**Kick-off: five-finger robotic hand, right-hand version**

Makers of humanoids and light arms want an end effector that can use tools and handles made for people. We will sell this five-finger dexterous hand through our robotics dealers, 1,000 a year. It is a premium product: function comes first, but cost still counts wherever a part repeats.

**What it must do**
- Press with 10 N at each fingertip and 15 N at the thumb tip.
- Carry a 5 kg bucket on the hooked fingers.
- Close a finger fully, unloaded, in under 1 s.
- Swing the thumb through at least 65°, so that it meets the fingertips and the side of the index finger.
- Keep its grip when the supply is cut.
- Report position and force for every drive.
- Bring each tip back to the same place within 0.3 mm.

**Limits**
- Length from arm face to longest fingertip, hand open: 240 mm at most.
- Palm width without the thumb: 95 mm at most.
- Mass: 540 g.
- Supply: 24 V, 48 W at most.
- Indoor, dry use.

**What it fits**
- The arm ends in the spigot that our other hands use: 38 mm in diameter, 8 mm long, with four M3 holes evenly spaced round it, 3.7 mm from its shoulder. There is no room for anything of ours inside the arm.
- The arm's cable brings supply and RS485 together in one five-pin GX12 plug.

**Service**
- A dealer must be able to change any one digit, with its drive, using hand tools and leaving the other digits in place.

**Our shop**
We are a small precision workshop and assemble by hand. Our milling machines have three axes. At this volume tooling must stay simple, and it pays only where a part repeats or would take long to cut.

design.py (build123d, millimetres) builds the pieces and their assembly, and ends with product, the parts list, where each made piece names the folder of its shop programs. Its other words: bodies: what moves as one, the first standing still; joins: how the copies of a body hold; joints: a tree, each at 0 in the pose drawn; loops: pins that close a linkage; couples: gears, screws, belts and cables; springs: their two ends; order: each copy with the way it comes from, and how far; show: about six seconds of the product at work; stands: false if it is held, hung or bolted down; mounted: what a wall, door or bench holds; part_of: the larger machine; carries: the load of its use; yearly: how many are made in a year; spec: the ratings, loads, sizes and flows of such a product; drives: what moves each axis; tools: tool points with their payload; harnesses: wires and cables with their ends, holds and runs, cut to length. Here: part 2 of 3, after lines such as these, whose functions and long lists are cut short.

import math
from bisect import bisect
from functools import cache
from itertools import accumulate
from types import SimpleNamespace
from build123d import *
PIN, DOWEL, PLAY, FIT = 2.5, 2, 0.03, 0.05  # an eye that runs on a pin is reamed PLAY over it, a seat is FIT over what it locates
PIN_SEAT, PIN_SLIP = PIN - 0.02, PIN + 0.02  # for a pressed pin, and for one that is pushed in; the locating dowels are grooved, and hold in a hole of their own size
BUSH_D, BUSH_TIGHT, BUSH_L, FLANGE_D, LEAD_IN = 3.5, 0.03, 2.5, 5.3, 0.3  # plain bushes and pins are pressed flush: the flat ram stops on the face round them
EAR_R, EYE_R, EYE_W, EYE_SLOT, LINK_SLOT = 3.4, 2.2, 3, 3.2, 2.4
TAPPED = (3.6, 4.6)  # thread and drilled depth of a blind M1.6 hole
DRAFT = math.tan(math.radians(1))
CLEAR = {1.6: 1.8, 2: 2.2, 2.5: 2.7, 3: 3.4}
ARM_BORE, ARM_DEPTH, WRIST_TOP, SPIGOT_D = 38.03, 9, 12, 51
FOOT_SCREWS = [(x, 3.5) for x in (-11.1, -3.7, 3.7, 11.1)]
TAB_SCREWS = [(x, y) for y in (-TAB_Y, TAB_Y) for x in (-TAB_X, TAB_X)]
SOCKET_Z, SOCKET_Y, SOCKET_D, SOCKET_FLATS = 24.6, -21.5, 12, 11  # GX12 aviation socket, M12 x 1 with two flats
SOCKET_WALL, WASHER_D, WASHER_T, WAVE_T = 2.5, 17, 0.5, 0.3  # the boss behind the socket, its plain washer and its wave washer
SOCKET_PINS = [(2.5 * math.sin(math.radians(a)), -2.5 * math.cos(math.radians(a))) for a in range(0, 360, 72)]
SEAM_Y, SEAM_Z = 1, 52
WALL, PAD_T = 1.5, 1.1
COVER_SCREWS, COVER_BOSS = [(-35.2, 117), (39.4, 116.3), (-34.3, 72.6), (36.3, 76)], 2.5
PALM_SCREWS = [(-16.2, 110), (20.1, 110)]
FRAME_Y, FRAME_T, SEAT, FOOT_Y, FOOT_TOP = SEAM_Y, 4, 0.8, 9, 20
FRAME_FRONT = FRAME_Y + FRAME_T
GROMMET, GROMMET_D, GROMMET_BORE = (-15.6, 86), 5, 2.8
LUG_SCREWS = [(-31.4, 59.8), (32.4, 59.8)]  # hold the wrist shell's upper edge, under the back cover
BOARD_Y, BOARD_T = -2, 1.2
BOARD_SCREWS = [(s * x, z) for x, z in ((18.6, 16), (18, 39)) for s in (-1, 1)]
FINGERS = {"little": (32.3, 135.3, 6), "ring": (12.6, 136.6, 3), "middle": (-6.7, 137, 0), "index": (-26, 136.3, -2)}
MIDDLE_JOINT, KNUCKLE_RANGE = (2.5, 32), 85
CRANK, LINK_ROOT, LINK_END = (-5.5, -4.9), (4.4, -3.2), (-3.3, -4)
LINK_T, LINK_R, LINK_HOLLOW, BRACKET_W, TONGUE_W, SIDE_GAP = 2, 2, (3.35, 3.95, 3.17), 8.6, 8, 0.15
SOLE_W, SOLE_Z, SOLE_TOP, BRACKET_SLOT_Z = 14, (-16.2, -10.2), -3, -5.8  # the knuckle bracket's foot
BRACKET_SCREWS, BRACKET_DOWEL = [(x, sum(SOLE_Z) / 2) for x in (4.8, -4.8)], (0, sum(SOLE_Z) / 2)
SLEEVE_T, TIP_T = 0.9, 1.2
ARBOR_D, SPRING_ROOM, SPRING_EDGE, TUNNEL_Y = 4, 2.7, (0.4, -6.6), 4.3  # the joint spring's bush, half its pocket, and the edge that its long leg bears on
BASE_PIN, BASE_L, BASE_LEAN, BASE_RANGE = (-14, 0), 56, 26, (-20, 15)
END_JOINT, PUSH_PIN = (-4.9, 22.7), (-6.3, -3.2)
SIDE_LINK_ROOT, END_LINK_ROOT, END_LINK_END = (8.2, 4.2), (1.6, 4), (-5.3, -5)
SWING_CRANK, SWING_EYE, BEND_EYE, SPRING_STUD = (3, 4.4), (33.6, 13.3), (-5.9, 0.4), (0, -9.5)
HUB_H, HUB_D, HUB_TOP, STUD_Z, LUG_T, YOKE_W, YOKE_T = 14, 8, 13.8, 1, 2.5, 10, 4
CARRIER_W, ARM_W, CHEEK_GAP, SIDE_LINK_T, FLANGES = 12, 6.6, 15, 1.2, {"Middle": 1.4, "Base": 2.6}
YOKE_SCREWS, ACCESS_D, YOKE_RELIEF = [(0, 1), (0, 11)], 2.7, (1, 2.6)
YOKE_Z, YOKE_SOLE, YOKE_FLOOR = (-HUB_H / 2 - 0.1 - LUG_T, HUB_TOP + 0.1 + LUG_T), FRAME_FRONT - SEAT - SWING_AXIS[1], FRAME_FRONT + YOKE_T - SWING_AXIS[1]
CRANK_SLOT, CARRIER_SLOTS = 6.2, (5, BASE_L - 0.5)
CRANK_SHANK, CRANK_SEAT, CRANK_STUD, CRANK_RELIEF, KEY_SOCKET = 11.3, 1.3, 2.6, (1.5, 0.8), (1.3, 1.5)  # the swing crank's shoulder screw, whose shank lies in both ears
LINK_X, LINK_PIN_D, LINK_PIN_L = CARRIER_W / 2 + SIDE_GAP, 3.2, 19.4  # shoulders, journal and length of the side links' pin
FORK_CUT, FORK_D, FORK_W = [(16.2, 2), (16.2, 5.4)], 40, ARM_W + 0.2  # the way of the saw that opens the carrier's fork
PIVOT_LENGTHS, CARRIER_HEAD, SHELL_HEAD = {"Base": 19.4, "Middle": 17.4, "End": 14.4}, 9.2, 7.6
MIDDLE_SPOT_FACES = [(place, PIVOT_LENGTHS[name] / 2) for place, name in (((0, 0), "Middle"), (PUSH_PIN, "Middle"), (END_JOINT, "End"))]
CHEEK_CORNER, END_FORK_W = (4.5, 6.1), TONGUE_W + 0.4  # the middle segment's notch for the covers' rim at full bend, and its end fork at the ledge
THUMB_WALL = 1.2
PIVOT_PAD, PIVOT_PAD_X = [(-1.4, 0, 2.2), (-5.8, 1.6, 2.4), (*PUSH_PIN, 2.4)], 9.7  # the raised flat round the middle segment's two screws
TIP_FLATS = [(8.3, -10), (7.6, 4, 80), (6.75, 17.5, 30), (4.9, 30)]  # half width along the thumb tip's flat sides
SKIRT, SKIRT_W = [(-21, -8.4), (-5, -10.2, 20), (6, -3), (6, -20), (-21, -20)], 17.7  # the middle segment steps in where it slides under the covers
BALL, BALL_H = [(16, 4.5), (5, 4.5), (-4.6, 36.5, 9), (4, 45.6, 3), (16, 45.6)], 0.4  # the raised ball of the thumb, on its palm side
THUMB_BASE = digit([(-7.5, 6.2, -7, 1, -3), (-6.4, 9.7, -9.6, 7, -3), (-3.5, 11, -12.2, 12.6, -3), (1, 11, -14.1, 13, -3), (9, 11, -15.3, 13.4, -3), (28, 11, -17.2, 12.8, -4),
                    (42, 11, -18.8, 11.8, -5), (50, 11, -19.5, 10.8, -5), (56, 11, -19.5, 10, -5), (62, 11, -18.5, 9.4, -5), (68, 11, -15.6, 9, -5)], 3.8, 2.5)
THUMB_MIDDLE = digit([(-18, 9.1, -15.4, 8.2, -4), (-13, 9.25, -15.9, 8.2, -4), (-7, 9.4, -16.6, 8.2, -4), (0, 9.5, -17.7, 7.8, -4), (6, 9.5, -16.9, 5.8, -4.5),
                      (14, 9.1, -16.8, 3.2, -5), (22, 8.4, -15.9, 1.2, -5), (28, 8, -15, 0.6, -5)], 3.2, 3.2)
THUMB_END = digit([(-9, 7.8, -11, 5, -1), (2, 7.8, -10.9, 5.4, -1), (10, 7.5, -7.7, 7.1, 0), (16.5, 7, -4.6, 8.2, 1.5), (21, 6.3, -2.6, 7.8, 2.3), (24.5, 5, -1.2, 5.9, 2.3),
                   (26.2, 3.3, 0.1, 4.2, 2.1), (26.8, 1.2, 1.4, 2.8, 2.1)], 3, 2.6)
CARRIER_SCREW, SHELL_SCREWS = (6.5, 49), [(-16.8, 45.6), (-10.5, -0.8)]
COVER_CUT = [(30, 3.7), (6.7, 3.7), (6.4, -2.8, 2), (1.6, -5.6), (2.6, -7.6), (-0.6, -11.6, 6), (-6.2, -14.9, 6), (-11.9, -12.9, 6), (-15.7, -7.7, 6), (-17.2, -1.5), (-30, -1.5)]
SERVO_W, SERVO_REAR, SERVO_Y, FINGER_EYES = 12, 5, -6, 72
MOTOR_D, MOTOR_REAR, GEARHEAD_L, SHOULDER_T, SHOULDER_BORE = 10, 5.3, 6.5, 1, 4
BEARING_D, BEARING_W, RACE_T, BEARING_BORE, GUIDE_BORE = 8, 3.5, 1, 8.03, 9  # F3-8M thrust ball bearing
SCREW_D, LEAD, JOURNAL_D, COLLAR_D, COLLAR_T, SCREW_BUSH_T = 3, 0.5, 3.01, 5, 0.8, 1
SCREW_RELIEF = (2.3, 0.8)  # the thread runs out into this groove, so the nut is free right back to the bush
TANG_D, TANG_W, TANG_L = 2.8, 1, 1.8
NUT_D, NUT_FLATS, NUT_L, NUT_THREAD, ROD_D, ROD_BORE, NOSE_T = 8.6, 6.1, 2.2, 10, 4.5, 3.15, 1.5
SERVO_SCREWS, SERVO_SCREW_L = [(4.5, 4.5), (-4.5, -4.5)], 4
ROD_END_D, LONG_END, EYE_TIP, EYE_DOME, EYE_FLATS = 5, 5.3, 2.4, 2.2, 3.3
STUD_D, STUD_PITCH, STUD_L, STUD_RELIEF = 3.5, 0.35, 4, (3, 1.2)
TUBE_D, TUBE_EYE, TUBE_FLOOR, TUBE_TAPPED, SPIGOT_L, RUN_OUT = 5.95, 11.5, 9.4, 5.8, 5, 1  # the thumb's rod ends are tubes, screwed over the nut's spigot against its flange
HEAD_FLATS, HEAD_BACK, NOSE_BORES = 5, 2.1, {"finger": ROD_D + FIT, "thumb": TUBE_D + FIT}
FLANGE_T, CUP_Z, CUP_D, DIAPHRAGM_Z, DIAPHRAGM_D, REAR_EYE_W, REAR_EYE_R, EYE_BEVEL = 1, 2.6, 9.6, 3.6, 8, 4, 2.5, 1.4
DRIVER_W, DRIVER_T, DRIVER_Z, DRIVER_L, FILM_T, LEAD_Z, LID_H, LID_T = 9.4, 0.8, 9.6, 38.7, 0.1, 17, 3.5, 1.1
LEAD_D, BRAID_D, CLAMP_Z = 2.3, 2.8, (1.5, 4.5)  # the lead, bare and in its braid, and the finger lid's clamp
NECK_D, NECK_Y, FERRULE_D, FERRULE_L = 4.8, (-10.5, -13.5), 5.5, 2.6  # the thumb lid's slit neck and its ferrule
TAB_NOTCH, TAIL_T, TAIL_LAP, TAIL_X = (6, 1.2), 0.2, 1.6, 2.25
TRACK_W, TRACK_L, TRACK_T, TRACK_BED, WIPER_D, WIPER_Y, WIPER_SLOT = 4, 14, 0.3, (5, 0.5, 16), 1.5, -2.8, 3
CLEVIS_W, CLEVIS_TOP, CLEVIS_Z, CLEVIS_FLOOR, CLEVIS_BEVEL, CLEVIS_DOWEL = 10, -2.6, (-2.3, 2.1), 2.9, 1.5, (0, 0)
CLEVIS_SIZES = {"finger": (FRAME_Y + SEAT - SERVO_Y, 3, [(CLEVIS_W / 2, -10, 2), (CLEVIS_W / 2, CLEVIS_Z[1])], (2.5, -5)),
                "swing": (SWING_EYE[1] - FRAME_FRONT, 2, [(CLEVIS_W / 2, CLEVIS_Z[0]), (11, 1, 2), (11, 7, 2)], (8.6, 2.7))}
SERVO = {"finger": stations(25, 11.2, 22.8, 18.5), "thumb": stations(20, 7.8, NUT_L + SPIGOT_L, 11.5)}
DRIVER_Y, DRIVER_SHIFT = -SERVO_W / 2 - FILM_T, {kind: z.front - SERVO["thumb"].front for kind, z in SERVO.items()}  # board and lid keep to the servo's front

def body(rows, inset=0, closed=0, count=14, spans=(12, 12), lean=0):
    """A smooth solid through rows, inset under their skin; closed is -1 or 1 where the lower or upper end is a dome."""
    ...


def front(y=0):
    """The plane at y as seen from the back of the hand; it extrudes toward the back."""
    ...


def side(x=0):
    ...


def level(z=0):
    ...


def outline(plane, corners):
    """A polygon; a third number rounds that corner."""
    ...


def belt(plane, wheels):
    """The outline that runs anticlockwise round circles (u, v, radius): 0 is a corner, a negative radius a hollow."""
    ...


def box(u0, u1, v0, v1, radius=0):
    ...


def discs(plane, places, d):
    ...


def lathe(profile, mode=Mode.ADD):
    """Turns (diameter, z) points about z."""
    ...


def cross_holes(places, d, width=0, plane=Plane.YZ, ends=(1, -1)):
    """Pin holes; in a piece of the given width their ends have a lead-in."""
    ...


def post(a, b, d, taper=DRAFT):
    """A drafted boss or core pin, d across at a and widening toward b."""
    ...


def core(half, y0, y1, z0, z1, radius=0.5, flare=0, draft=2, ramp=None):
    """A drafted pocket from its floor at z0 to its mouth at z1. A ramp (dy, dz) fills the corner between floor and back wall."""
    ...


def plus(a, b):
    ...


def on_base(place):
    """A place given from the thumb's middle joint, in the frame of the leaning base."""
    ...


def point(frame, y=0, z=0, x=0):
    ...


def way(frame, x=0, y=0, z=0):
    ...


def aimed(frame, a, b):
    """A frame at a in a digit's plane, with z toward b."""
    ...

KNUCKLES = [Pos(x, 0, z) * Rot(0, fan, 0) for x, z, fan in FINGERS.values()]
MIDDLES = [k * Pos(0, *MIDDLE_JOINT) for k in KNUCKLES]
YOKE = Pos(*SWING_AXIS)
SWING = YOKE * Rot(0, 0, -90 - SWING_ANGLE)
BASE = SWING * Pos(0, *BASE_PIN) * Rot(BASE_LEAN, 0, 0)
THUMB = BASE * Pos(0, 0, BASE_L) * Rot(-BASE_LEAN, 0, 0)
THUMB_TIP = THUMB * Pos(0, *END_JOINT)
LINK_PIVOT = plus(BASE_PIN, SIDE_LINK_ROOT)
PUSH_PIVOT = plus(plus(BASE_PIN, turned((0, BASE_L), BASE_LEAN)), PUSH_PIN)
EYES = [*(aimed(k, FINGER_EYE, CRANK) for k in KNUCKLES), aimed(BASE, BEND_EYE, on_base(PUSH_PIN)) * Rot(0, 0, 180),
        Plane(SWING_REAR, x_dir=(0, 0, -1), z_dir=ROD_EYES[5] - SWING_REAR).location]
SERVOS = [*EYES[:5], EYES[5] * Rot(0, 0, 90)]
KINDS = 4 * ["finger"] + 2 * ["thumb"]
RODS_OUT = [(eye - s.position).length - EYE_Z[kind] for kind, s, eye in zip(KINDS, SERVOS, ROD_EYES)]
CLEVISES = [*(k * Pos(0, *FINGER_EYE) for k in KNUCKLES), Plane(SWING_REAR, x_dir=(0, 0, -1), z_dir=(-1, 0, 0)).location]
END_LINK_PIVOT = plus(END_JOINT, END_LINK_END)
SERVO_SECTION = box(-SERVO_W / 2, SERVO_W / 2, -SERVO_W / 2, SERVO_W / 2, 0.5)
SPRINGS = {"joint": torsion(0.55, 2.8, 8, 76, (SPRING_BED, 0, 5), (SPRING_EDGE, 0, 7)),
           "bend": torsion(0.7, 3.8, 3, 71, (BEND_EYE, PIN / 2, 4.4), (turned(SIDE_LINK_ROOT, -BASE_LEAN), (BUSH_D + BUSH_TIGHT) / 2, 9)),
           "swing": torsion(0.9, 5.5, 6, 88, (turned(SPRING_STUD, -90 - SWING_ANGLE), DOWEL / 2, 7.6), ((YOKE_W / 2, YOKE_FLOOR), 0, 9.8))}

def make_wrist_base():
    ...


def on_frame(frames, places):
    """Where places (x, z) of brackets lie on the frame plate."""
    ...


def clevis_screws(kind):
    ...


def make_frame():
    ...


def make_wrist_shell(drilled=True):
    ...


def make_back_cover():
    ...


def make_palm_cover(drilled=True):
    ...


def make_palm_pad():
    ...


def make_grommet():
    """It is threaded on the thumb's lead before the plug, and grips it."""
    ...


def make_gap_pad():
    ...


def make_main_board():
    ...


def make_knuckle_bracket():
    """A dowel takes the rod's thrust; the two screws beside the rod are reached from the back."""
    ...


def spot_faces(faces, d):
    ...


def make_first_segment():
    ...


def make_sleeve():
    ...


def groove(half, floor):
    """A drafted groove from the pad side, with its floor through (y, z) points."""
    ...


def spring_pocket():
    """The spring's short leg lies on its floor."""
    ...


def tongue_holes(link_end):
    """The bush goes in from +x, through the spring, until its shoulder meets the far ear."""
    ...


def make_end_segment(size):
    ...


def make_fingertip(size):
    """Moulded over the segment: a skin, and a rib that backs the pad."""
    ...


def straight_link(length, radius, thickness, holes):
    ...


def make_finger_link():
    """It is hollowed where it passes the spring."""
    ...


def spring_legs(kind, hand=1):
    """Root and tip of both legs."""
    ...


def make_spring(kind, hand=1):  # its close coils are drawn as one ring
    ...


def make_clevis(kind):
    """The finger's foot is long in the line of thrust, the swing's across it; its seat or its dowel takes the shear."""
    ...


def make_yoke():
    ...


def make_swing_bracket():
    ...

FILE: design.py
def make_carrier():
    """The thumb's backbone. With 15 N on the open thumb its neck bears 150 MPa in tension, and the bridge over the base bush 170."""
    root = on_base(END_LINK_ROOT)
    with BuildPart() as carrier:
        extrude(belt(side(), [(*BEND_EYE, EYE_R), (0.6, 0, 4.8), (3.3, 0.4, 3.9), (9.3, 2.9, -2.3), (4.9, 11.4, 5.6), (4.8, 49.6, 3.7), (7, 56.1, -2.1), (*root, EYE_R), (0, BASE_L, EAR_R),
                              (1.2, 49.5, -2.7), (-6.1, 11.2, -10), (-1, 5.5, -2.7)]), CARRIER_W / 2, both=True)
        for half, y0, y1, z0, z1 in ((REAR_EYE_W / 2 + 0.1, -12, 12, -5, CARRIER_SLOTS[0]), (LINK_SLOT / 2, -9, 12, CARRIER_SLOTS[1], 70)):
            extrude(outline(side(), box(y0, y1, z0, z1)), half, both=True, mode=Mode.SUBTRACT)
        extrude(belt(side(), [(*place, FORK_D / 2) for place in FORK_CUT]), FORK_W / 2, both=True, mode=Mode.SUBTRACT)
        cross_holes([(0, 0), (0, BASE_L)], BUSH_D, CARRIER_W)
        cross_holes([BEND_EYE, root], PIN_SEAT, CARRIER_W)
        cross_holes([CARRIER_SCREW], 1.6)
    return carrier.part


def thumb_cover_seats(toward):
    """Place, hole, well and height of each screw seat. The base pivot and its screws stand still in the turning cover."""
    return [((0, 0), PIN + 0.3, 3.6, PIVOT_LENGTHS["Base"] / 2 - 0.2), (CARRIER_SCREW, CLEAR[1.6], 3.3, CARRIER_HEAD), *((p, CLEAR[1.6], 3.3, SHELL_HEAD) for p in SHELL_SCREWS if toward > 0)]


def make_thumb_cover(toward):
    """The half toward the back of the hand (1) takes the heads of the two edge screws; the other (-1) their threads."""
    heel = THUMB_BASE[0][0] + 0.05
    with BuildPart() as room:
        add(body(THUMB_BASE, THUMB_WALL, -1, 26))
        extrude(outline(side(-toward), box(-30, 30, heel + THUMB_WALL, 80)), 13, dir=(toward, 0, 0), taper=1, mode=Mode.INTERSECT)
        for place, x, d in (((0, 0), CARRIER_W / 2 + FLANGES["Base"], FLANGE_D + 0.1), (CARRIER_SCREW, CARRIER_W / 2, 4.6), (SHELL_SCREWS[0], -1, 4.4), (SHELL_SCREWS[1], -1, 3.6)):
            add(post((toward * x, *place), (toward * 12, *place), d), mode=Mode.SUBTRACT)
    with BuildPart() as cover:
        if toward < 0:
            add(body(THUMB_BASE[3:], -BALL_H))
            extrude(outline(side(1), BALL), 14, dir=(-1, 0, 0), taper=2, mode=Mode.INTERSECT)
        add(body(THUMB_BASE, count=26))
        rim = outline(side(), [(-30, heel), (-3.1, heel), (3.2, -2.6, 3), (4.4, 5, 3), (7, 17, 4), (20, 24), *(on_base(p) for p in COVER_CUT)])
        extrude(rim, 12, dir=(toward, 0, 0), taper=1, mode=Mode.INTERSECT)
        add(room.part, mode=Mode.SUBTRACT)
        for place, d, well, x in thumb_cover_seats(toward):
            add(post((toward * x, *place), (toward * 12, *place), well), mode=Mode.SUBTRACT)
            add(post((toward * x, *place), (-toward, *place), d, 0.6 * DRAFT), mode=Mode.SUBTRACT)
        if toward < 0:
            add([post((-6, *p), (0, *p), 1.25, 0.6 * DRAFT) for p in SHELL_SCREWS], mode=Mode.SUBTRACT)
    return cover.part


@cache
def band_zone():
    with BuildPart() as zone:
        extrude(outline(side(), [(-22, 12), (-13, 6.3, 6), (-6.5, 7.4, 6), (1, 4.4, 6), (12, 9.4), (12, 23), (-0.5, 19.6, 4), (-4.8, 17.4, 4.4), (-9.6, 21, 3), (-22, 20)]), 12, both=True)
    return zone.part


def middle_outside():
    with BuildPart() as recess:
        add(band_zone())
        add(body(THUMB_MIDDLE, SLEEVE_T), mode=Mode.SUBTRACT)
    with BuildPart() as segment:
        add(body(THUMB_MIDDLE))
        extrude(belt(side(), [(-21, -6.2, 0), (-13.2, -6.4, 0), (-4.9, -6.9, 8.2), (3.6, -8.6, 0), (1.8, -5.9, 0), (0, 0, 5.8), (*CHEEK_CORNER, 0), (12, 7.4, 0), (12, 24, 0), (-0.6, 21.1, -0.4),
                              (*END_JOINT, 3.7), (-11, 24, -1.8), (-21, 22, 0)]), 12, both=True, taper=1, mode=Mode.INTERSECT)
        add(recess.part, mode=Mode.SUBTRACT)
        for toward in (1, -1):
            extrude(outline(side(toward * (SKIRT_W / 2 + 1)), SKIRT), 1, dir=(-toward, 0, 0), taper=30, mode=Mode.SUBTRACT)
            extrude(belt(side(toward * PIVOT_PAD_X), PIVOT_PAD), 0.85, dir=(-toward, 0, 0), taper=-68)
        spot_faces(MIDDLE_SPOT_FACES, 3.35)
    return segment.part


def middle_pockets():
    """From below: the fork round the links, room for the carrier, link tunnel. From above: the end fork, with a ledge on each side for the spring's leg."""
    half, (edge, ledge) = END_FORK_W / 2, plus(END_JOINT, SPRING_EDGE)
    return ([core(CHEEK_GAP / 2, -14.2, 14, 3.4, -19, 2, draft=1), core(CARRIER_W / 2 + 0.3, -4, 14.5, 6.9, -19), core(4.4, -13.2, -0.6, 13.6, -19, flare=12.3)],
            [core(half, -13.5, -1.1, ledge, 29), core(half - 0.12, -13.3, edge - 1.6, 13.6, 29, 0.2), core(half - 0.12, edge + 0.1, -1.3, 13.6, 29), core(LINK_SLOT / 2 + 0.1, -9, -2, 13.6, 29)])


def make_thumb_middle():
    with BuildPart() as segment:
        add(middle_outside())
        for pocket in sum(middle_pockets(), []):
            add(pocket, mode=Mode.SUBTRACT)
        cross_holes([place for place, _ in MIDDLE_SPOT_FACES], PIN_SLIP)
        cross_holes([END_LINK_PIVOT], ACCESS_D)  # way in for the link pin, under the band
    return segment.part


def make_thumb_band():
    with BuildPart() as band:
        add(body(THUMB_MIDDLE))
        add(band_zone(), mode=Mode.INTERSECT)
        add(body(THUMB_MIDDLE, SLEEVE_T), mode=Mode.SUBTRACT)
    return band.part


@cache
def thumb_tip_zone():
    with BuildPart() as zone:
        extrude(belt(side(), [(-30, 2.4, 0), (-4.4, 3.6, 1), (0, 0, -4.1), (4.6, 0.7, 0.3), (30, 2, 0), (30, 50, 0), (-30, 50, 0)]), 30, both=True)
    return zone.part


def thumb_end_outside():
    with BuildPart() as segment:
        add(body(THUMB_END, TIP_T, 1, 16))
        add(thumb_tip_zone(), mode=Mode.INTERSECT)
        extrude(belt(side(), [(*END_LINK_END, EYE_R), (0, 0, EAR_R), (2, 5, 0), (-6, 5, 0)]), TONGUE_W / 2, both=True)
    return segment.part


def thumb_end_grooves():
    return [groove(1.3, [(-9, -9), (-9, 2)]), spring_pocket(), groove(2.6, [(-5, 7.6), (0.8, 20.5)])]


def make_thumb_end():
    with BuildPart() as segment:
        add(thumb_end_outside())
        add(thumb_end_grooves(), mode=Mode.SUBTRACT)
        tongue_holes(END_LINK_END)
    return segment.part


def thumb_tip_outside():
    with BuildPart() as tip:
        add(body(THUMB_END, count=20))
        add(thumb_tip_zone(), mode=Mode.INTERSECT)
        extrude(outline(front(), [*TIP_FLATS, *((-x, *rest) for x, *rest in TIP_FLATS[::-1])]), 15, both=True, mode=Mode.INTERSECT)
    return tip.part


def make_thumb_tip():
    with BuildPart() as bone:
        add(body(THUMB_END, TIP_T, 1, 16))
        add(thumb_end_grooves()[-1], mode=Mode.SUBTRACT)
    with BuildPart() as tip:
        add(thumb_tip_outside())
        add(bone.part, mode=Mode.SUBTRACT)
        add(spring_pocket(), mode=Mode.SUBTRACT)
    return tip.part


def make_side_link():
    return straight_link(math.dist(LINK_PIVOT, PUSH_PIVOT), 2.5, SIDE_LINK_T, (PIN + PLAY,) * 2)


def make_end_link():
    return straight_link(math.dist(END_LINK_ROOT, END_LINK_PIVOT), LINK_R, LINK_T, (PIN + PLAY,) * 2)


def tapped_pin(length, middle):
    """A pin tapped M1.6 at both ends; middle is its outline from the centre on."""
    half = length / 2
    with BuildPart() as pin:
        lathe([(0, 0), *middle, (PIN, half - 0.15), (PIN - 0.3, half), (1.6, half), (1.6, half - TAPPED[0]), (1.25, half - TAPPED[0]), (1.25, half - TAPPED[1]), (0, half - TAPPED[1] - 0.4)])
        mirror(about=Plane.XY)
    return pin.part


def make_pivot(name):
    return tapped_pin(PIVOT_LENGTHS[name], [(PIN, 0)])


def make_side_link_pin():
    """The links slip on up to its shoulders. Once the pivot in their far eyes has lined them up, a screw clamps each through a bush."""
    return tapped_pin(LINK_PIN_L, [(LINK_PIN_D, 0), (LINK_PIN_D, LINK_X), (PIN, LINK_X)])


def make_crank_screw():
    """A shoulder screw, M2, with a hexagon socket; its shoulder lies at z = 0."""
    neck, relief = CRANK_RELIEF
    with BuildPart() as screw:
        lathe([(0, -CRANK_STUD), (neck, -CRANK_STUD), (2, 0.25 - CRANK_STUD), (2, -relief), (neck, -relief), (neck, 0), (PIN, 0), (PIN, CRANK_SHANK),
               (KEY_SOCKET[0] + FIT, CRANK_SHANK), (KEY_SOCKET[0] + FIT, CRANK_SHANK - 1.9), (0, CRANK_SHANK - 2.3)])
        with BuildSketch(level(CRANK_SHANK)):
            RegularPolygon(KEY_SOCKET[0] / 2, 6, major_radius=False)
        extrude(amount=-KEY_SOCKET[1], mode=Mode.SUBTRACT)
    return screw.part


def make_bush(length):
    return tube(BUSH_D + BUSH_TIGHT, PIN + PLAY, length)


def knurled_bush_outside():
    small, large, half = BUSH_D + BUSH_TIGHT, ARBOR_D + BUSH_TIGHT, TONGUE_W / 2
    return [(small - 0.4, -half), (small, 0.3 - half), (small, -SPRING_ROOM), (large - 0.1, -SPRING_ROOM), (large, 0.3 - SPRING_ROOM), (large, half)]


def make_knurled_bush():  # its head has a knurl that isn't drawn
    with BuildPart() as bush:
        lathe([(PIN + PLAY, -TONGUE_W / 2), *knurled_bush_outside(), (PIN + PLAY, TONGUE_W / 2)])
    return bush.part


def flanged_bush_outside():
    d = BUSH_D + BUSH_TIGHT
    return [(d - 0.3, -BUSH_L), (d, 0.15 - BUSH_L), (d, 0), (FLANGE_D, 0)]


def make_flanged_bush(name):
    with BuildPart() as bush:
        lathe([(PIN + PLAY, -BUSH_L), *flanged_bush_outside(), (FLANGE_D, FLANGES[name]), (PIN + PLAY, FLANGES[name])])
    return bush.part


def tube(d, bore, length):
    with BuildPart() as part:
        lathe([(bore, 0), (d - 0.3, 0), (d, 0.15), (d, length - 0.15), (d - 0.3, length), (bore, length)])
    return part.part


# ================================================================ linear servo
def make_servo_housing(kind):
    z, face = SERVO[kind], -SERVO_W / 2
    with BuildPart() as housing:
        extrude(outline(level(SERVO_REAR), SERVO_SECTION), z.front - SERVO_REAR)
        lathe([(0, SERVO_REAR), (MOTOR_D + FIT + 0.6, SERVO_REAR), (MOTOR_D + FIT, SERVO_REAR + 0.3), (MOTOR_D + FIT, z.shoulder), (SHOULDER_BORE, z.shoulder),
               *front_bore(kind), (0, z.front)], Mode.SUBTRACT)
        extrude(outline(level(SERVO_REAR), box(-TAB_NOTCH[0] / 2, TAB_NOTCH[0] / 2, -7, -3)), TAB_NOTCH[1], mode=Mode.SUBTRACT)  # for the tails of motor and gauge
        for width, depth, length in housing_slots(kind):
            with BuildSketch(front(face)):
                SlotCenterPoint((0, z.front), (0, z.front - length), width)
            extrude(amount=-depth, mode=Mode.SUBTRACT)
        for end, toward in ((SERVO_REAR, 1), (z.front, -1)):
            extrude(discs(level(end), SERVO_SCREWS, 1.6), toward * TAPPED[0], mode=Mode.SUBTRACT)
            extrude(discs(level(end), SERVO_SCREWS, 1.25), toward * TAPPED[1], mode=Mode.SUBTRACT)
    return housing.part


def front_bore(kind):
    """The bearing's seat, the step that the screw bush lies on, and the guide's bore."""
    z = SERVO[kind]
    step = z.nut - SCREW_BUSH_T
    return [(SHOULDER_BORE, z.bearing), (BEARING_BORE, z.bearing), (BEARING_BORE, step), (GUIDE_BORE, step), (GUIDE_BORE, z.front - 0.3), (GUIDE_BORE + 0.6, z.front)]


def housing_slots(kind):
    """Width, depth and length of the track's bed and of the wiper's slot; both open to the front."""
    return TRACK_BED, (WIPER_SLOT, 2.5, SERVO[kind].front - SERVO[kind].nut - WIPER_SLOT / 2)


def make_flexure():
    """The rear eye stands on a diaphragm that carries the strain gauge."""
    with BuildPart() as flexure:
        extrude(outline(level(SERVO_REAR), SERVO_SECTION), -FLANGE_T)
        extrude(discs(level(SERVO_REAR), [(0, 0)], CUP_D), CUP_Z - SERVO_REAR)
        extrude(outline(side(), box(-REAR_EYE_R, REAR_EYE_R, -REAR_EYE_R, CUP_Z)), REAR_EYE_W / 2, both=True)
        chamfer(flexure.edges().filter_by(Axis.X).group_by(Axis.Z)[0], EYE_BEVEL)
        extrude(discs(level(DIAPHRAGM_Z), [(0, 0)], DIAPHRAGM_D), 3, mode=Mode.SUBTRACT)
        with Locations((0, 0, SERVO_REAR)), GridLocations(2 * SERVO_SCREWS[0][0], 2 * SERVO_SCREWS[0][1], 2, 2):
            Hole(CLEAR[1.6] / 2)
        cross_holes([(0, 0)], BUSH_D, REAR_EYE_W, ends=[1])
    return flexure.part


def tail(kind, y, z):
    """Side view of a flexible lead that leaves (y, z), runs along the housing and laps onto the top of the board."""
    t, face, top, edge = TAIL_T, -SERVO_W / 2, DRIVER_Y - DRIVER_T, DRIVER_Z + DRIVER_SHIFT[kind]
    return [(y, z + t), (face, z + t), (face, edge - t), (top, edge - t), (top, edge + TAIL_LAP), (top - t, edge + TAIL_LAP), (top - t, edge - 2 * t), (face - t, edge - 2 * t), (face - t, z)]


def make_gauge(kind):
    with BuildPart() as gauge:
        extrude(discs(level(DIAPHRAGM_Z), [(0, 0)], 7.5), TAIL_T)
        extrude(outline(side(), [(-3, DIAPHRAGM_Z), *tail(kind, -3, SERVO_REAR), (-3 - TAIL_T, SERVO_REAR), (-3 - TAIL_T, DIAPHRAGM_Z)]), 1.3, both=True)
    return gauge.part


def make_gearmotor(kind):
    z = SERVO[kind]
    with BuildPart() as motor:
        lathe([(0, MOTOR_REAR), (MOTOR_D, MOTOR_REAR), (MOTOR_D, z.gearhead - 0.2), (MOTOR_D - 0.4, z.gearhead), (MOTOR_D, z.gearhead + 0.2), (MOTOR_D, z.shoulder - 0.3), (MOTOR_D - 0.6, z.shoulder),
               (TANG_D + FIT, z.shoulder), (TANG_D + FIT, z.shoulder - 1.5), (0, z.shoulder - 1.5)])
        for x in (-TAIL_X, TAIL_X):
            extrude(outline(side(x), [*tail(kind, -3.5, MOTOR_REAR + 0.2), (-3.5, MOTOR_REAR + 0.2)]), 0.6, both=True)
    return motor.part


def double_d(z, d, flats):
    with BuildSketch(level(z)) as sketch:
        Circle(d / 2)
        Rectangle(flats, d + 1, mode=Mode.INTERSECT)
    return sketch.sketch


def make_output_shaft():
    """The gearhead's face lies at z = 0. The tang floats in the screw's slot, so no thrust reaches the gears."""
    with BuildPart() as shaft:
        extrude(discs(level(-1.5), [(0, 0)], TANG_D), 1.5 + SHOULDER_T - 0.2)
        extrude(double_d(0, TANG_D, TANG_W - FIT), SHOULDER_T + TANG_L - 0.2)
    return shaft.part


def make_lead_screw(kind):
    """Its collar pushes on the thrust bearing and pulls on the screw bush."""
    z, (neck, relief) = SERVO[kind], SCREW_RELIEF
    with BuildPart() as screw:
        lathe([(0, z.bearing), (JOURNAL_D - 0.4, z.bearing), (JOURNAL_D, z.bearing + 0.2), (JOURNAL_D, z.collar), (COLLAR_D, z.collar), (COLLAR_D, z.collar + COLLAR_T), (SCREW_D, z.collar + COLLAR_T),
               (SCREW_D, z.nut), (neck, z.nut), (neck, z.nut + relief), (SCREW_D, z.nut + relief), (SCREW_D, z.tip - 0.35), (SCREW_D - 0.7, z.tip), (0, z.tip)])
        extrude(outline(level(z.bearing), box(-TANG_W / 2, TANG_W / 2, -3, 3)), TANG_L, mode=Mode.SUBTRACT)
    return screw.part


def make_screw_bush():
    return tube(GUIDE_BORE - PLAY, SCREW_D + FIT, SCREW_BUSH_T)


def make_nut_rod(kind):
    """Drive nut and push rod in one; its flats run in the guide, and it carries the wiper. A finger's is bored clear of the screw in front, and tapped for the rod end; the thumb's is only a threaded spigot."""
    z = SERVO[kind]
    with BuildPart() as rod:
        extrude(double_d(z.nut, NUT_D, NUT_FLATS), NUT_L)
        lathe([(0, z.nut), (ROD_D, z.nut), (ROD_D, z.rod - 0.15), (ROD_D - 0.3, z.rod), (0, z.rod)])
        extrude(discs(level(z.nut), [(0, 0)], SCREW_D), z.rod - z.nut, mode=Mode.SUBTRACT)
        if kind == "finger":
            extrude(discs(level(z.nut + NUT_THREAD), [(0, 0)], ROD_BORE), z.rod, mode=Mode.SUBTRACT)
            extrude(discs(level(z.rod), [(0, 0)], STUD_D), -STUD_L - 2 * STUD_PITCH, mode=Mode.SUBTRACT)
        extrude(discs(front(WIPER_Y), [(0, z.nut + NUT_L / 2)], WIPER_D + FIT), 2, mode=Mode.SUBTRACT)
    return rod.part


def rod_end_shank():
    return [(ROD_D, 0), (ROD_D, LONG_END - 2.5), (ROD_END_D, LONG_END - 1)]


def make_rod_end():
    """An eye on a stud; its shoulder lies at z = 0."""
    neck, relief = STUD_RELIEF
    with BuildPart() as end:
        lathe([(0, -STUD_L), (neck, -STUD_L), (STUD_D, 0.25 - STUD_L), (STUD_D, -relief), (neck, -relief), (neck, 0), *rod_end_shank(), (ROD_END_D, LONG_END + EYE_TIP, EYE_DOME), (0, LONG_END + EYE_TIP)])
        for toward in (1, -1):
            extrude(outline(level(LONG_END - EYE_FLATS), box(toward * EYE_W / 2, toward * 4, -4, 4)), 7, mode=Mode.SUBTRACT)
        cross_holes([(0, LONG_END)], PIN + PLAY)
    return end.part


def push_tube_outside(kind):
    tip, back = TUBE_EYE + EYE_TIP, TUBE_EYE - HEAD_BACK
    return [(TUBE_D - 0.3, 0), (TUBE_D, 0.15), *([(TUBE_D, tip, EYE_DOME)] if kind == "swing" else [(TUBE_D, back), (CARRIER_W, back), (CARRIER_W, tip)])]


def make_push_tube(kind):
    """A thumb rod's end; its mouth, at z = 0, meets the nut's flange, and its bore ends short of the eye. It fills its fork, so that the pin is sheared and hardly bent."""
    with BuildPart() as end:
        lathe([(0, TUBE_FLOOR), (ROD_BORE, TUBE_FLOOR), (ROD_BORE, TUBE_TAPPED + 1.5), (ROD_D - LEAD, TUBE_TAPPED + 1.5), (ROD_D - LEAD, TUBE_TAPPED), (ROD_D, TUBE_TAPPED),
               (ROD_D, RUN_OUT), (ROD_D + FIT, RUN_OUT), (ROD_D + FIT, 0), *push_tube_outside(kind), (0, TUBE_EYE + EYE_TIP)])
        for toward in (1, -1) if kind == "bend" else ():
            extrude(outline(level(TUBE_EYE - HEAD_BACK - 0.3), box(-7, 7, toward * HEAD_FLATS / 2, toward * 7)), 6, mode=Mode.SUBTRACT)
        cross_holes([(0, TUBE_EYE)], PIN + PLAY, push_tube_outside(kind)[-1][0])
    return end.part


def make_rod_guide(kind):
    """Its two prongs stop the nut turning and keep the screw bush in without pressing on it; its flange guides the rod."""
    z = SERVO[kind]
    with BuildPart() as guide:
        extrude(discs(level(z.front), [(0, 0)], GUIDE_BORE - FIT), z.nut + FIT - z.front)
        extrude(outline(level(z.nut), box(-NUT_FLATS / 2 - FIT, NUT_FLATS / 2 + FIT, -5, 5)), z.front - z.nut, mode=Mode.SUBTRACT)
        extrude(outline(level(z.front), SERVO_SECTION), NOSE_T)
        extrude(discs(level(z.front), [(0, 0)], NOSE_BORES[kind]), NOSE_T, mode=Mode.SUBTRACT)
        extrude(discs(level(z.front), SERVO_SCREWS, CLEAR[1.6]), NOSE_T, mode=Mode.SUBTRACT)
    return guide.part


def make_driver_board():
    with BuildPart() as board:
        extrude(outline(level(), box(-DRIVER_W / 2, DRIVER_W / 2, DRIVER_Z, DRIVER_Z + DRIVER_L)), DRIVER_T)
    return board.part


def make_track():
    end = SERVO["thumb"].front - 0.2
    with BuildPart() as track:
        extrude(outline(level(), box(-TRACK_W / 2, TRACK_W / 2, end - TRACK_L, end)), -TRACK_T)
    return track.part


def make_wiper():  # its brushes, which stand 0.4 higher when free, are drawn as one pad
    height = WIPER_Y - DRIVER_Y - TRACK_T
    with BuildPart() as wiper:
        extrude(discs(level(), [(0, 0)], WIPER_D), height - 0.5)
        extrude(outline(level(height), box(-0.9, 0.9, -0.6, 0.6)), -0.5)
    return wiper.part

def lid_room(kind):
    """Half width and both ends of the room under a lid."""
    return DRIVER_W / 2 + 0.1, CLAMP_Z[1] if kind == "finger" else DRIVER_Z - 0.6, DRIVER_Z + DRIVER_L + 0.1


def lead_tunnel():
    face, half = -SERVO_W / 2, LEAD_D / 2
    with BuildPart() as tunnel:
        extrude(belt(level(CLAMP_Z[1] + 1), [(half + 0.03, face, 0), (-half - 0.03, face, 0), (0, face - TAIL_T - half, half)]), -25)
    return tunnel.part


def lead_neck(profile):
    """Turns (diameter, y) points about the lead where it rises from its pads."""
    with BuildPart() as neck:
        lathe([(d, -y) for d, y in [(0, profile[0][1]), *profile, (0, profile[-1][1])]])
    return from_back((0, LEAD_Z), 0) * neck.part


def lead_funnel(grow=0):
    return lead_neck([(6.4 + grow, LID_T + 0.1 - SERVO_W / 2 - LID_H), (BRAID_D + grow, NECK_Y[0] + 0.4)])


def make_servo_lid(kind):
    """A finger's lid pinches the lead onto the housing. The thumb's lets it out through a slit neck, which a crimped ferrule closes on it."""
    face, (half, z0, z1), (root, top) = -SERVO_W / 2, lid_room(kind), NECK_Y
    rear = CLAMP_Z[0] + LID_T if kind == "finger" else z0
    with BuildPart() as room:
        extrude(outline(front(face), box(-half, half, z0, z1)), LID_H - LID_T, taper=1)
        chamfer(room.faces().sort_by(Axis.Y)[0].edges(), 0.6)
    with BuildPart() as lid:
        loft([outline(front(y), box(-half - wall, half + wall, rear - wall, z1 + wall, 1.2)) for y, wall in ((face, LID_T), (face - LID_H, LID_T - 0.1))], ruled=True)
        chamfer(lid.faces().sort_by(Axis.Y)[0].edges(), 0.9)
        add(room.part, mode=Mode.SUBTRACT)
        extrude(outline(front(face), box(-TAB_NOTCH[0] / 2, TAB_NOTCH[0] / 2, 0, DRIVER_Z)), TAIL_T + FIT, mode=Mode.SUBTRACT)
        if kind == "finger":
            extrude(outline(front(face - LID_H), box(-3.6, 3.6, z0 + 0.8, LEAD_Z + 2, 1)), 2, dir=(0, 1, 0), taper=1, mode=Mode.SUBTRACT)
            add(lead_tunnel(), mode=Mode.SUBTRACT)
        else:
            add(lead_neck([(NECK_D + 2, face - LID_H), (NECK_D, root), (NECK_D - 0.06, top)]))
            add([lead_funnel(), lead_neck([(BRAID_D, root + 0.4), (BRAID_D + 0.06, top)])], mode=Mode.SUBTRACT)
            extrude(outline(level(LEAD_Z), [(-0.25, root - 0.2), (0.25, root - 0.2), (0.3, top), (-0.3, top)]), NECK_D, both=True, mode=Mode.SUBTRACT)
    return lid.part


# ================================================================ bought parts
def make_screw(kind, d, length):
    head, high = {"cap": ({1.6: 3, 2: 3.8, 2.5: 4.5}.get(d), d), "pan": (2 * d, 0.8 * d), "tapping": (3, 1.3), "cheese": (3, 1.1), "sunk": (2.24 * d, 0)}[kind]
    with BuildPart() as screw:
        shank = [(0, -length), (0.76 * d, -length), (d, 0.12 * d - length)]
        if kind == "sunk":
            lathe([*shank, (d, (d - head) / 2), (head, 0), (0, 0)])
        else:
            lathe([*shank, (d, 0), (head, 0), (head, high, 0.1 * d if kind == "cap" else 0.45 * d), (0, high)])
        with BuildSketch(level(high)):
            if kind in ("cap", "sunk"):
                RegularPolygon(0.42 * d, 6)
            elif kind == "cheese":
                Rectangle(head + 1, d / 4)
            else:
                Rectangle(d, d / 4)
                Rectangle(d / 4, d)
        extrude(amount=-(0.3 if kind == "cheese" else 0.45) * d, mode=Mode.SUBTRACT)
    return screw.part


def make_dowel(d, length):  # grooved pins are drawn without their grooves
    with BuildPart() as dowel:
        lathe([(0, 0), (0.8 * d, 0), (d, 0.1 * d), (d, length - 0.1 * d), (0.8 * d, length), (0, length)])
    return dowel.part


def make_outer_ring():
    with BuildPart() as ring:
        add(tube(BEARING_D, SCREW_D + 0.2, RACE_T))
        lathe(box(4, 7, RACE_T, BEARING_W - RACE_T))
    return ring.part


def make_insert():
    with BuildPart() as insert:
        lathe([(2, -3), (3, -3), (3, 0), (2, 0)])
    return insert.part


def make_socket():
    with BuildPart() as socket:
        lathe([(9.6, -7), (SOCKET_D, -7), (SOCKET_D, 0), (15, 0), (15, 1.2), (14.4, 1.5), *((SOCKET_D - 0.9 * (k % 2 == 0), 1.5 + k / 2) for k in range(11)), (9.6, 6.5)])
        extrude(discs(level(1), [(0, -4.8)], 1.4), 5, mode=Mode.ADD)  # key
        for toward in (1, -1):
            extrude(outline(level(), box(toward * SOCKET_FLATS / 2, toward * 7, -7, 7)), -7, mode=Mode.SUBTRACT)
    return socket.part


def make_socket_insert():
    with BuildPart() as insert:
        extrude(discs(level(-7), [(0, 0)], 9.6), 8)
        extrude(discs(level(-7), SOCKET_PINS, 1), 8, mode=Mode.SUBTRACT)
    return insert.part


def make_socket_washer(thickness):  # the wave washer is 1.5 high when free, and is drawn pressed flat
    with BuildPart() as washer:
        lathe(box(SOCKET_D + 0.2, WASHER_D, 0, thickness))
    return washer.part


def make_socket_nut():
    with BuildPart() as nut:
        with BuildSketch():
            RegularPolygon(7.5, 6, major_radius=False)
            Circle(SOCKET_D / 2, mode=Mode.SUBTRACT)
        extrude(amount=2.5)
    return nut.part


# ================================================================ places of the small parts
def across(frame, place, x, toward=1):
    """A part whose z runs along a pin, standing at x."""
    return frame * Pos(x, *place) * Rot(0, 90 * toward, 0)


def both_sides(frame, place, x, toward=1):
    return [across(frame, place, s * x, s * toward) for s in (1, -1)]


def link_at(frame, a, b, x):
    return aimed(frame, a, b) * side(x).location


def from_back(place, y):
    return Pos(place[0], y, place[1]) * Rot(90, 0, 0)


def foot_top(kind):
    return CLEVIS_SIZES[kind][0] - CLEVIS_SIZES[kind][1]


RODS = [s * Pos(0, 0, out) for s, out in zip(SERVOS, RODS_OUT)]
SOCKET = from_back((0, SOCKET_Z), SOCKET_Y)
DOWN = Rot(180, 0, 0)
DRIVERS = [s * Pos(0, 0, DRIVER_SHIFT[kind]) for s, kind in zip(SERVOS, KINDS)]
JOINT_SPRINGS = [joint * side(-SPRINGS["joint"].height / 2).location for joint in (*MIDDLES, THUMB_TIP)]
BEND_SPRINGS = [BASE * side(x).location for x in (CARRIER_W / 2 + 0.1, -CARRIER_W / 2 - 0.1 - SPRINGS["bend"].height)]
SWING_SPRING = YOKE * Pos(0, 0, HUB_H / 2 + 0.1)

if __name__ == "__main__":
    bracket, first, sleeve, finger_link, spring, clevis = make_knuckle_bracket(), make_first_segment(), make_sleeve(), make_finger_link(), make_spring("joint"), make_clevis("finger")
    medium_end, medium_tip, side_link, middle_pivot = make_end_segment("medium"), make_fingertip("medium"), make_side_link(), make_pivot("Middle")
    housing, gauge, gearmotor, lead_screw, nut_rod, guide, lid = ({kind: make(kind) for kind in SERVO} for make in (
        make_servo_housing, make_gauge, make_gearmotor, make_lead_screw, make_nut_rod, make_rod_guide, make_servo_lid))
    flexure, output_shaft, driver, long_end, track, wiper, ferrule = make_flexure(), make_output_shaft(), make_driver_board(), make_rod_end(), make_track(), make_wiper(), tube(FERRULE_D, NECK_D, FERRULE_L)
    inner_ring, outer_ring, screw_bush, insert, contact = tube(BEARING_D - 0.2, SCREW_D, RACE_T), make_outer_ring(), make_screw_bush(), make_insert(), tube(1, 0, 14)
    bush, eye_bush, knurled_bush, flanged_bush, base_bush = make_bush(BUSH_L), make_bush(REAR_EYE_W), make_knurled_bush(), make_flanged_bush("Middle"), make_flanged_bush("Base")
    pin = {size: make_dowel(*size) for size in (*((PIN, length) for length in (8, 10, 12, 14, 16, 26)), (DOWEL, 8))}
    screw = cache(make_screw)
    assembly = Compound(children=[
        Location() * make_wrist_base(),  # Wrist base-1
        Location() * make_frame(),  # Palm frame-1
        Location() * make_back_cover(),  # Back cover-1
        Location() * make_palm_cover(),  # Palm cover-1
        Location() * make_wrist_shell(),  # Wrist shell-1
        Location() * make_palm_pad(),  # Palm pad-1
        from_back((0, 0), BOARD_Y) * make_main_board(),  # Main board-1
        from_back((0, 0), BOARD_Y) * make_gap_pad(),  # Gap pad-1
        from_back(GROMMET, FRAME_FRONT) * make_grommet(),  # Grommet-1
        SOCKET * make_socket(),  # Socket-1
        SOCKET * make_socket_insert(),  # Socket insulator-1
        *[SOCKET * Pos(*p, -9.5) * contact for p in SOCKET_PINS],  # Socket contact
        SOCKET * Pos(0, 0, -SOCKET_WALL) * DOWN * make_socket_washer(WASHER_T),  # Socket washer-1
        SOCKET * Pos(0, 0, -SOCKET_WALL - WASHER_T) * DOWN * make_socket_washer(WAVE_T),  # Wave washer-1
        SOCKET * Pos(0, 0, -SOCKET_WALL - WASHER_T - WAVE_T) * DOWN * make_socket_nut(),  # Socket nut-1
        *[Pos(*p, ARM_DEPTH) * DOWN * screw("sunk", 3, 8) for p in FOOT_SCREWS],  # Foot screw
        *[Pos(*p, ARM_DEPTH) * DOWN * screw("sunk", 2, 6) for p in TAB_SCREWS],  # Wrist screw
        *[at * insert for at in [*(Pos(*p, WRIST_TOP) * DOWN for p in TAB_SCREWS), *(from_back(p, FRAME_FRONT) for p in PALM_SCREWS)]],  # Insert
        *[from_back(p, FRAME_Y) * screw("cap", 2, 8) for p in PALM_SCREWS],  # Palm screw
        *[from_back(p, SEAM_Y - 2.5) * screw("cap", 1.6, 6) for p in COVER_SCREWS],  # Cover screw
        *[from_back(p, FRAME_Y - WALL) * screw("cap", 1.6, 4) for p in LUG_SCREWS],  # Lug screw
        *[from_back(p, BOARD_Y - BOARD_T) * screw("cap", 2, 6) for p in BOARD_SCREWS],  # Board screw
        *[k * bracket for k in KNUCKLES],  # Knuckle bracket
        *[k * from_back(p, SOLE_TOP) * screw("cap", 2.5, 8) for k in KNUCKLES for p in BRACKET_SCREWS],  # Bracket screw
        *[k * from_back(BRACKET_DOWEL, FRAME_FRONT) * pin[DOWEL, 8] for k in KNUCKLES],  # Bracket dowel
        *[k * first for k in KNUCKLES],  # First segment
        *[k * sleeve for k in KNUCKLES],  # Finger sleeve
        MIDDLES[0] * make_end_segment("short"),  # Short end segment-1
        *[m * medium_end for m in MIDDLES[1::2]],  # Medium end segment
        MIDDLES[2] * make_end_segment("long"),  # Long end segment-1
        MIDDLES[0] * make_fingertip("short"),  # Short fingertip-1
        *[m * medium_tip for m in MIDDLES[1::2]],  # Medium fingertip
        MIDDLES[2] * make_fingertip("long"),  # Long fingertip-1
        *[link_at(k, LINK_ROOT, plus(MIDDLE_JOINT, LINK_END), -LINK_T / 2) * finger_link for k in KNUCKLES],  # Finger link
        *[at * spring for at in JOINT_SPRINGS],  # Torsion spring
        *[across(k, (0, 0), -7) * pin[PIN, 14] for k in KNUCKLES],  # Knuckle pin
        *[across(m, (0, 0), -6) * pin[PIN, 12] for m in MIDDLES],  # Middle pin
        *[across(k, CRANK, -6) * pin[PIN, 12] for k in KNUCKLES],  # Crank pin
        *[at * pin[PIN, 8] for k, m in zip(KNUCKLES, MIDDLES) for at in (across(k, LINK_ROOT, BRACKET_W / 2, -1), across(m, LINK_END, -4))],  # Link pin
        *[at * bush for at in [*(at for k in KNUCKLES for at in both_sides(k, (0, 0), BRACKET_W / 2, -1)), YOKE * Pos(0, 0, YOKE_Z[0]), YOKE * Pos(0, 0, YOKE_Z[1]) * DOWN, *both_sides(SWING, LINK_PIVOT, LINK_X + SIDE_LINK_T)]],  # Bush
        *[across(joint, (0, 0), 0) * knurled_bush for joint in (*MIDDLES, THUMB_TIP)],  # Knurled bush
        *[c * clevis for c in CLEVISES[:4]],  # Clevis
        CLEVISES[4] * make_clevis("swing"),  # Swing clevis-1
        *[across(c, (0, 0), -CLEVIS_W / 2) * pin[PIN, 10] for c in CLEVISES],  # Clevis pin
        *[c * from_back(p, foot_top("finger")) * screw("cap", 2.5, 6) for c in CLEVISES[:4] for p in clevis_screws("finger")],  # Clevis screw
        *[CLEVISES[4] * from_back(p, foot_top("swing")) * screw("cap", 2.5, 5) for p in clevis_screws("swing")],  # Swing clevis screw
        CLEVISES[4] * from_back(CLEVIS_DOWEL, CLEVIS_FLOOR + 8) * pin[DOWEL, 8],  # Clevis dowel-1
        YOKE * make_yoke(),  # Thumb yoke-1
        *[from_back(p, FRAME_Y) * screw("sunk", 2.5, 8) for p in on_frame([YOKE], YOKE_SCREWS)],  # Yoke screw
        YOKE * Pos(0, 0, YOKE_Z[0]) * pin[PIN, 26],  # Swing shaft-1
        SWING * make_swing_bracket(),  # Swing bracket-1
        SWING * Pos(*SWING_CRANK, CRANK_SLOT / 2 + CRANK_SEAT) * DOWN * make_crank_screw(),  # Crank screw-1
        SWING * Pos(*SPRING_STUD, STUD_Z) * pin[DOWEL, 8],  # Spring stud-1
        SWING_SPRING * make_spring("swing"),  # Swing spring-1
        BEND_SPRINGS[0] * make_spring("bend"),  # Right bend spring-1
        BEND_SPRINGS[1] * make_spring("bend", -1),  # Left bend spring-1
        *[at * base_bush for at in both_sides(BASE, (0, 0), CARRIER_W / 2)],  # Base bush
        *[at * flanged_bush for at in both_sides(THUMB, (0, 0), CARRIER_W / 2)],  # Flanged bush
        BASE * make_carrier(),  # Thumb carrier-1
        across(THUMB, END_LINK_ROOT, -6) * pin[PIN, 12],  # Carrier pin-1
        across(BASE, BEND_EYE, -8) * pin[PIN, 16],  # Bend servo pin-1
        BASE * make_thumb_cover(1),  # Thumb back cover-1
        BASE * make_thumb_cover(-1),  # Thumb front cover-1
        *[at * screw("pan", 1.6, 6) for at in both_sides(BASE, CARRIER_SCREW, CARRIER_HEAD)],  # Thumb cover screw
        *[across(BASE, p, SHELL_HEAD) * screw("tapping", 1.6, 12) for p in SHELL_SCREWS],  # Thumb edge screw
        *[link_at(SWING, LINK_PIVOT, PUSH_PIVOT, x) * side_link for x in (LINK_X, -LINK_X - SIDE_LINK_T)],  # Side link
        across(SWING, LINK_PIVOT, 0) * make_side_link_pin(),  # Side link pin-1
        *[at * screw("pan", 1.6, 3) for at in both_sides(SWING, LINK_PIVOT, LINK_X + SIDE_LINK_T + BUSH_L)],  # Side link screw
        THUMB * make_thumb_middle(),  # Thumb middle segment-1
        THUMB * make_thumb_band(),  # Thumb band-1
        link_at(THUMB, END_LINK_ROOT, END_LINK_PIVOT, -LINK_T / 2) * make_end_link(),  # End link-1
        across(THUMB_TIP, END_LINK_END, -4) * pin[PIN, 8],  # End link pin-1
        THUMB_TIP * make_thumb_end(),  # Thumb end segment-1
        THUMB_TIP * make_thumb_tip(),  # Thumb tip-1
        across(BASE, (0, 0), 0) * make_pivot("Base"),  # Base pivot-1
        *[across(THUMB, p, 0) * middle_pivot for p in ((0, 0), PUSH_PIN)],  # Middle pivot
        across(THUMB_TIP, (0, 0), 0) * make_pivot("End"),  # End pivot-1
        *[at * screw("pan", 1.6, 3) for f, p, n in ((BASE, (0, 0), "Base"), (THUMB, (0, 0), "Middle"), (THUMB, PUSH_PIN, "Middle"), (THUMB_TIP, (0, 0), "End")) for at in both_sides(f, p, PIVOT_LENGTHS[n] / 2)],  # Pivot screw
        *[s * housing["finger"] for s in SERVOS[:4]],  # Servo housing
        *[s * housing["thumb"] for s in SERVOS[4:]],  # Thumb servo housing
        *[e * flexure for e in EYES],  # Force flexure
        *[across(e, (0, 0), -REAR_EYE_W / 2) * eye_bush for e in EYES],  # Eye bush
        *[s * gauge["finger"] for s in SERVOS[:4]],  # Strain gauge
        *[s * gauge["thumb"] for s in SERVOS[4:]],  # Thumb strain gauge
        *[s * gearmotor["finger"] for s in SERVOS[:4]],  # Finger gearmotor
        *[s * Pos(0, 0, SERVO["finger"].shoulder) * output_shaft for s in SERVOS[:4]],  # Finger gearmotor output
        SERVOS[4] * gearmotor["thumb"],  # Bend gearmotor-1
        SERVOS[4] * Pos(0, 0, SERVO["thumb"].shoulder) * output_shaft,  # Bend gearmotor output-1
        SERVOS[5] * gearmotor["thumb"],  # Swing gearmotor-1
        SERVOS[5] * Pos(0, 0, SERVO["thumb"].shoulder) * output_shaft,  # Swing gearmotor output-1
        *[s * Pos(0, 0, SERVO[kind].bearing) * outer_ring for s, kind in zip(SERVOS, KINDS)],  # Bearing outer ring
        *[s * Pos(0, 0, SERVO[kind].collar - RACE_T) * inner_ring for s, kind in zip(SERVOS, KINDS)],  # Bearing inner ring
        *[s * lead_screw["finger"] for s in SERVOS[:4]],  # Lead screw
        *[s * lead_screw["thumb"] for s in SERVOS[4:]],  # Thumb lead screw
        *[s * Pos(0, 0, SERVO[kind].nut - SCREW_BUSH_T) * screw_bush for s, kind in zip(SERVOS, KINDS)],  # Screw bush
        *[r * nut_rod["finger"] for r in RODS[:4]],  # Nut rod
        *[r * nut_rod["thumb"] for r in RODS[4:]],  # Thumb nut rod
        *[r * from_back((0, SERVO[kind].nut + NUT_L / 2), WIPER_Y) * wiper for r, kind in zip(RODS, KINDS)],  # Position wiper
        *[s * guide["finger"] for s in SERVOS[:4]],  # Rod guide
        *[s * guide["thumb"] for s in SERVOS[4:]],  # Thumb rod guide
        *[r * Pos(0, 0, SERVO["finger"].rod) * long_end for r in RODS[:4]],  # Long rod end
        EYES[4] * Pos(0, 0, SERVO["thumb"].nut + NUT_L + RODS_OUT[4]) * make_push_tube("bend"),  # Wide rod end-1
        EYES[5] * Pos(0, 0, SERVO["thumb"].nut + NUT_L + RODS_OUT[5]) * make_push_tube("swing"),  # Short rod end-1
        *[d * from_back((0, 0), DRIVER_Y) * driver for d in DRIVERS],  # Driver board
        *[d * from_back((0, 0), DRIVER_Y) * track for d in DRIVERS],  # Position track
        *[d * lid["finger"] for d in DRIVERS[:4]],  # Servo lid
        *[d * lid["thumb"] for d in DRIVERS[4:]],  # Thumb servo lid
        *[d * from_back((0, LEAD_Z), NECK_Y[0]) * ferrule for d in DRIVERS[4:]],  # Lead ferrule
        *[s * Pos(*p, 0) * end * screw("cheese", 1.6, SERVO_SCREW_L) for s, kind in zip(SERVOS, KINDS) for end in (Pos(0, 0, SERVO[kind].nose), Pos(0, 0, SERVO_REAR - FLANGE_T) * DOWN) for p in SERVO_SCREWS],  # Servo screw
    ])


# ================================================================ the product
def copies(name, *numbers):
    return [f"{name}-{n}" for n in numbers]


def pair(name, n):
    return copies(name, 2 * n - 1, 2 * n)


def put(what, frame, x=0, y=0, z=0, travel=25):
    return {"put": [what] if isinstance(what, str) else what, "from": way(frame, x, y, z), "travel": travel}


def put_pair(name, n, frame):
    return [put(copy, frame, x=x, travel=12) for copy, x in zip(pair(name, n), (1, -1))]


def group(name, first, *steps):
    return {"group": name, "steps": [{"put": [first]}, *steps]}


def hinge(name, on, moves, frame, place=(0, 0), axis=(-1, 0, 0), **more):
    return {"name": name, "type": "hinge", "on": on, "moves": moves, "at": point(frame, *place), "axis": way(frame, *axis), **more}


def loop(a, b, frame, place):
    return {"between": [a, b], "at": point(frame, *place), "axis": way(frame, 1)}


def sprung(copy, kind, at, first, second, hand=1):
    """A spring between the bodies that its two legs bear on."""
    return {"copy": copy, **{end: [on, (at * Pos(*tip)).position] for end, on, (_, tip) in zip(("from", "to"), (first, second), spring_legs(kind, hand))}}


# Hinges without a range turn only as far as their loops let them. Screws that clamp metal to metal get removable thread locker, cured before a cover goes on.
# No liquid locker touches PC-ABS: the covers' screws have a dry nylon patch, and the socket's nut is held by its wave washer.
# Service: with back cover and wrist shell off, a finger and its servo come out by one plug and four screws; the thumb, after index finger and wrist base, by one plug, two yoke screws and the crank screw.
HAND = Location()
AXES = [*FINGERS, "thumb bend", "thumb swing"]
bodies, joins, joints, loops, couples, springs, drives, order = {"palm": []}, [], [], [], [], [], [], []


def motor_of(n):
    kind, k = ("Finger", n) if n < 5 else (("Bend", "Swing")[n - 5], 1)
    return [f"{kind} gearmotor-{k}", f"{kind} gearmotor output-{k}"]


def add_servo(n, on):
    """Lists servo n, pinned by its rear eye to the body named; gives the steps that build it."""
    name, at, z, (motor, output) = AXES[n - 1], SERVOS[n - 1], SERVO[KINDS[n - 1]], motor_of(n)
    flexure, eye, outer, inner, bush, wiper, track, board = (f"{piece}-{n}" for piece in (
        "Force flexure", "Eye bush", "Bearing outer ring", "Bearing inner ring", "Screw bush", "Position wiper", "Position track", "Driver board"))
    housing, gauge, lead, nut, guide, lid = (f"{piece}-{n}" if n < 5 else f"Thumb {piece.lower()}-{n - 4}" for piece in ("Servo housing", "Strain gauge", "Lead screw", "Nut rod", "Rod guide", "Servo lid"))
    ferrules = [] if n < 5 else [f"Lead ferrule-{n - 4}"]
    end, nose_screws, rear_screws = f"Long rod end-{n}" if n < 5 else ("Wide rod end-1", "Short rod end-1")[n - 5], pair("Servo screw", 2 * n - 1), pair("Servo screw", 2 * n)
    bodies.update({f"{name} servo": [housing, flexure, eye, gauge, motor, outer, bush, guide, board, track, lid, *ferrules, *nose_screws, *rear_screws], f"{name} screw": [output, lead, inner], f"{name} rod": [nut, wiper, end]})
    joins.extend([[motor, housing, "glue"], [outer, housing, "glue"], [bush, housing, "glue"],  # retaining compound
                  [end, nut, "glue"],  # the rod end is screwed home on its shoulder, turned back less than half a turn until its eye lies square, and held by thread locker
                  [board, housing, "glue"],  # on an insulating adhesive film that isn't drawn
                  [gauge, flexure, "glue"], [eye, flexure, "press"], [inner, lead, "press"], [wiper, nut, "glue"], [lid, housing, "glue"], *([part, board, "solder"] for part in (motor, gauge, track)),
                  *([ferrule, lid, "crimp"] for ferrule in ferrules)])
    joints.extend([hinge(f"{name} servo", on, f"{name} servo", EYES[n - 1]),
                   {"name": f"{name} rod", "type": "slide", "on": f"{name} servo", "moves": f"{name} rod", "at": point(at, 0, z.nose), "axis": way(at, z=1)},
                   hinge(f"{name} screw", f"{name} servo", f"{name} screw", at, (0, z.collar), (0, 0, -1))])
    couples.append({"follows": f"{name} screw", "drive": f"{name} rod", "ratio": 360 / LEAD, "between": [lead, nut]})
    # The tails of motor and gauge slide onto the board's top pads, and are soldered from above before the lid goes on.
    return group(f"{name} servo", housing, group(f"{name} screw", lead, put([inner, outer], at, z=-1)), put(f"@{name} screw", at, z=1), put(bush, at, z=1),
                 group(f"{name} nut", nut, put(wiper, at, y=-1)), put(f"@{name} nut", at, z=1), put(guide, at, z=1, travel=30), put(nose_screws, at, z=1),
                 group(f"{name} driver", board, put(track, at, y=1)), put(f"@{name} driver", at, y=-1), put([motor, output], at, z=-1, travel=40),
                 group(f"{name} load cell", flexure, put(eye, EYES[n - 1], x=1), put(gauge, at, z=1)), put(f"@{name} load cell", at, z=-1), put(rear_screws, at, z=-1), put(end, at, z=1),
                 *(put(copy, at, y=-1) for copy in (lid, *ferrules)))
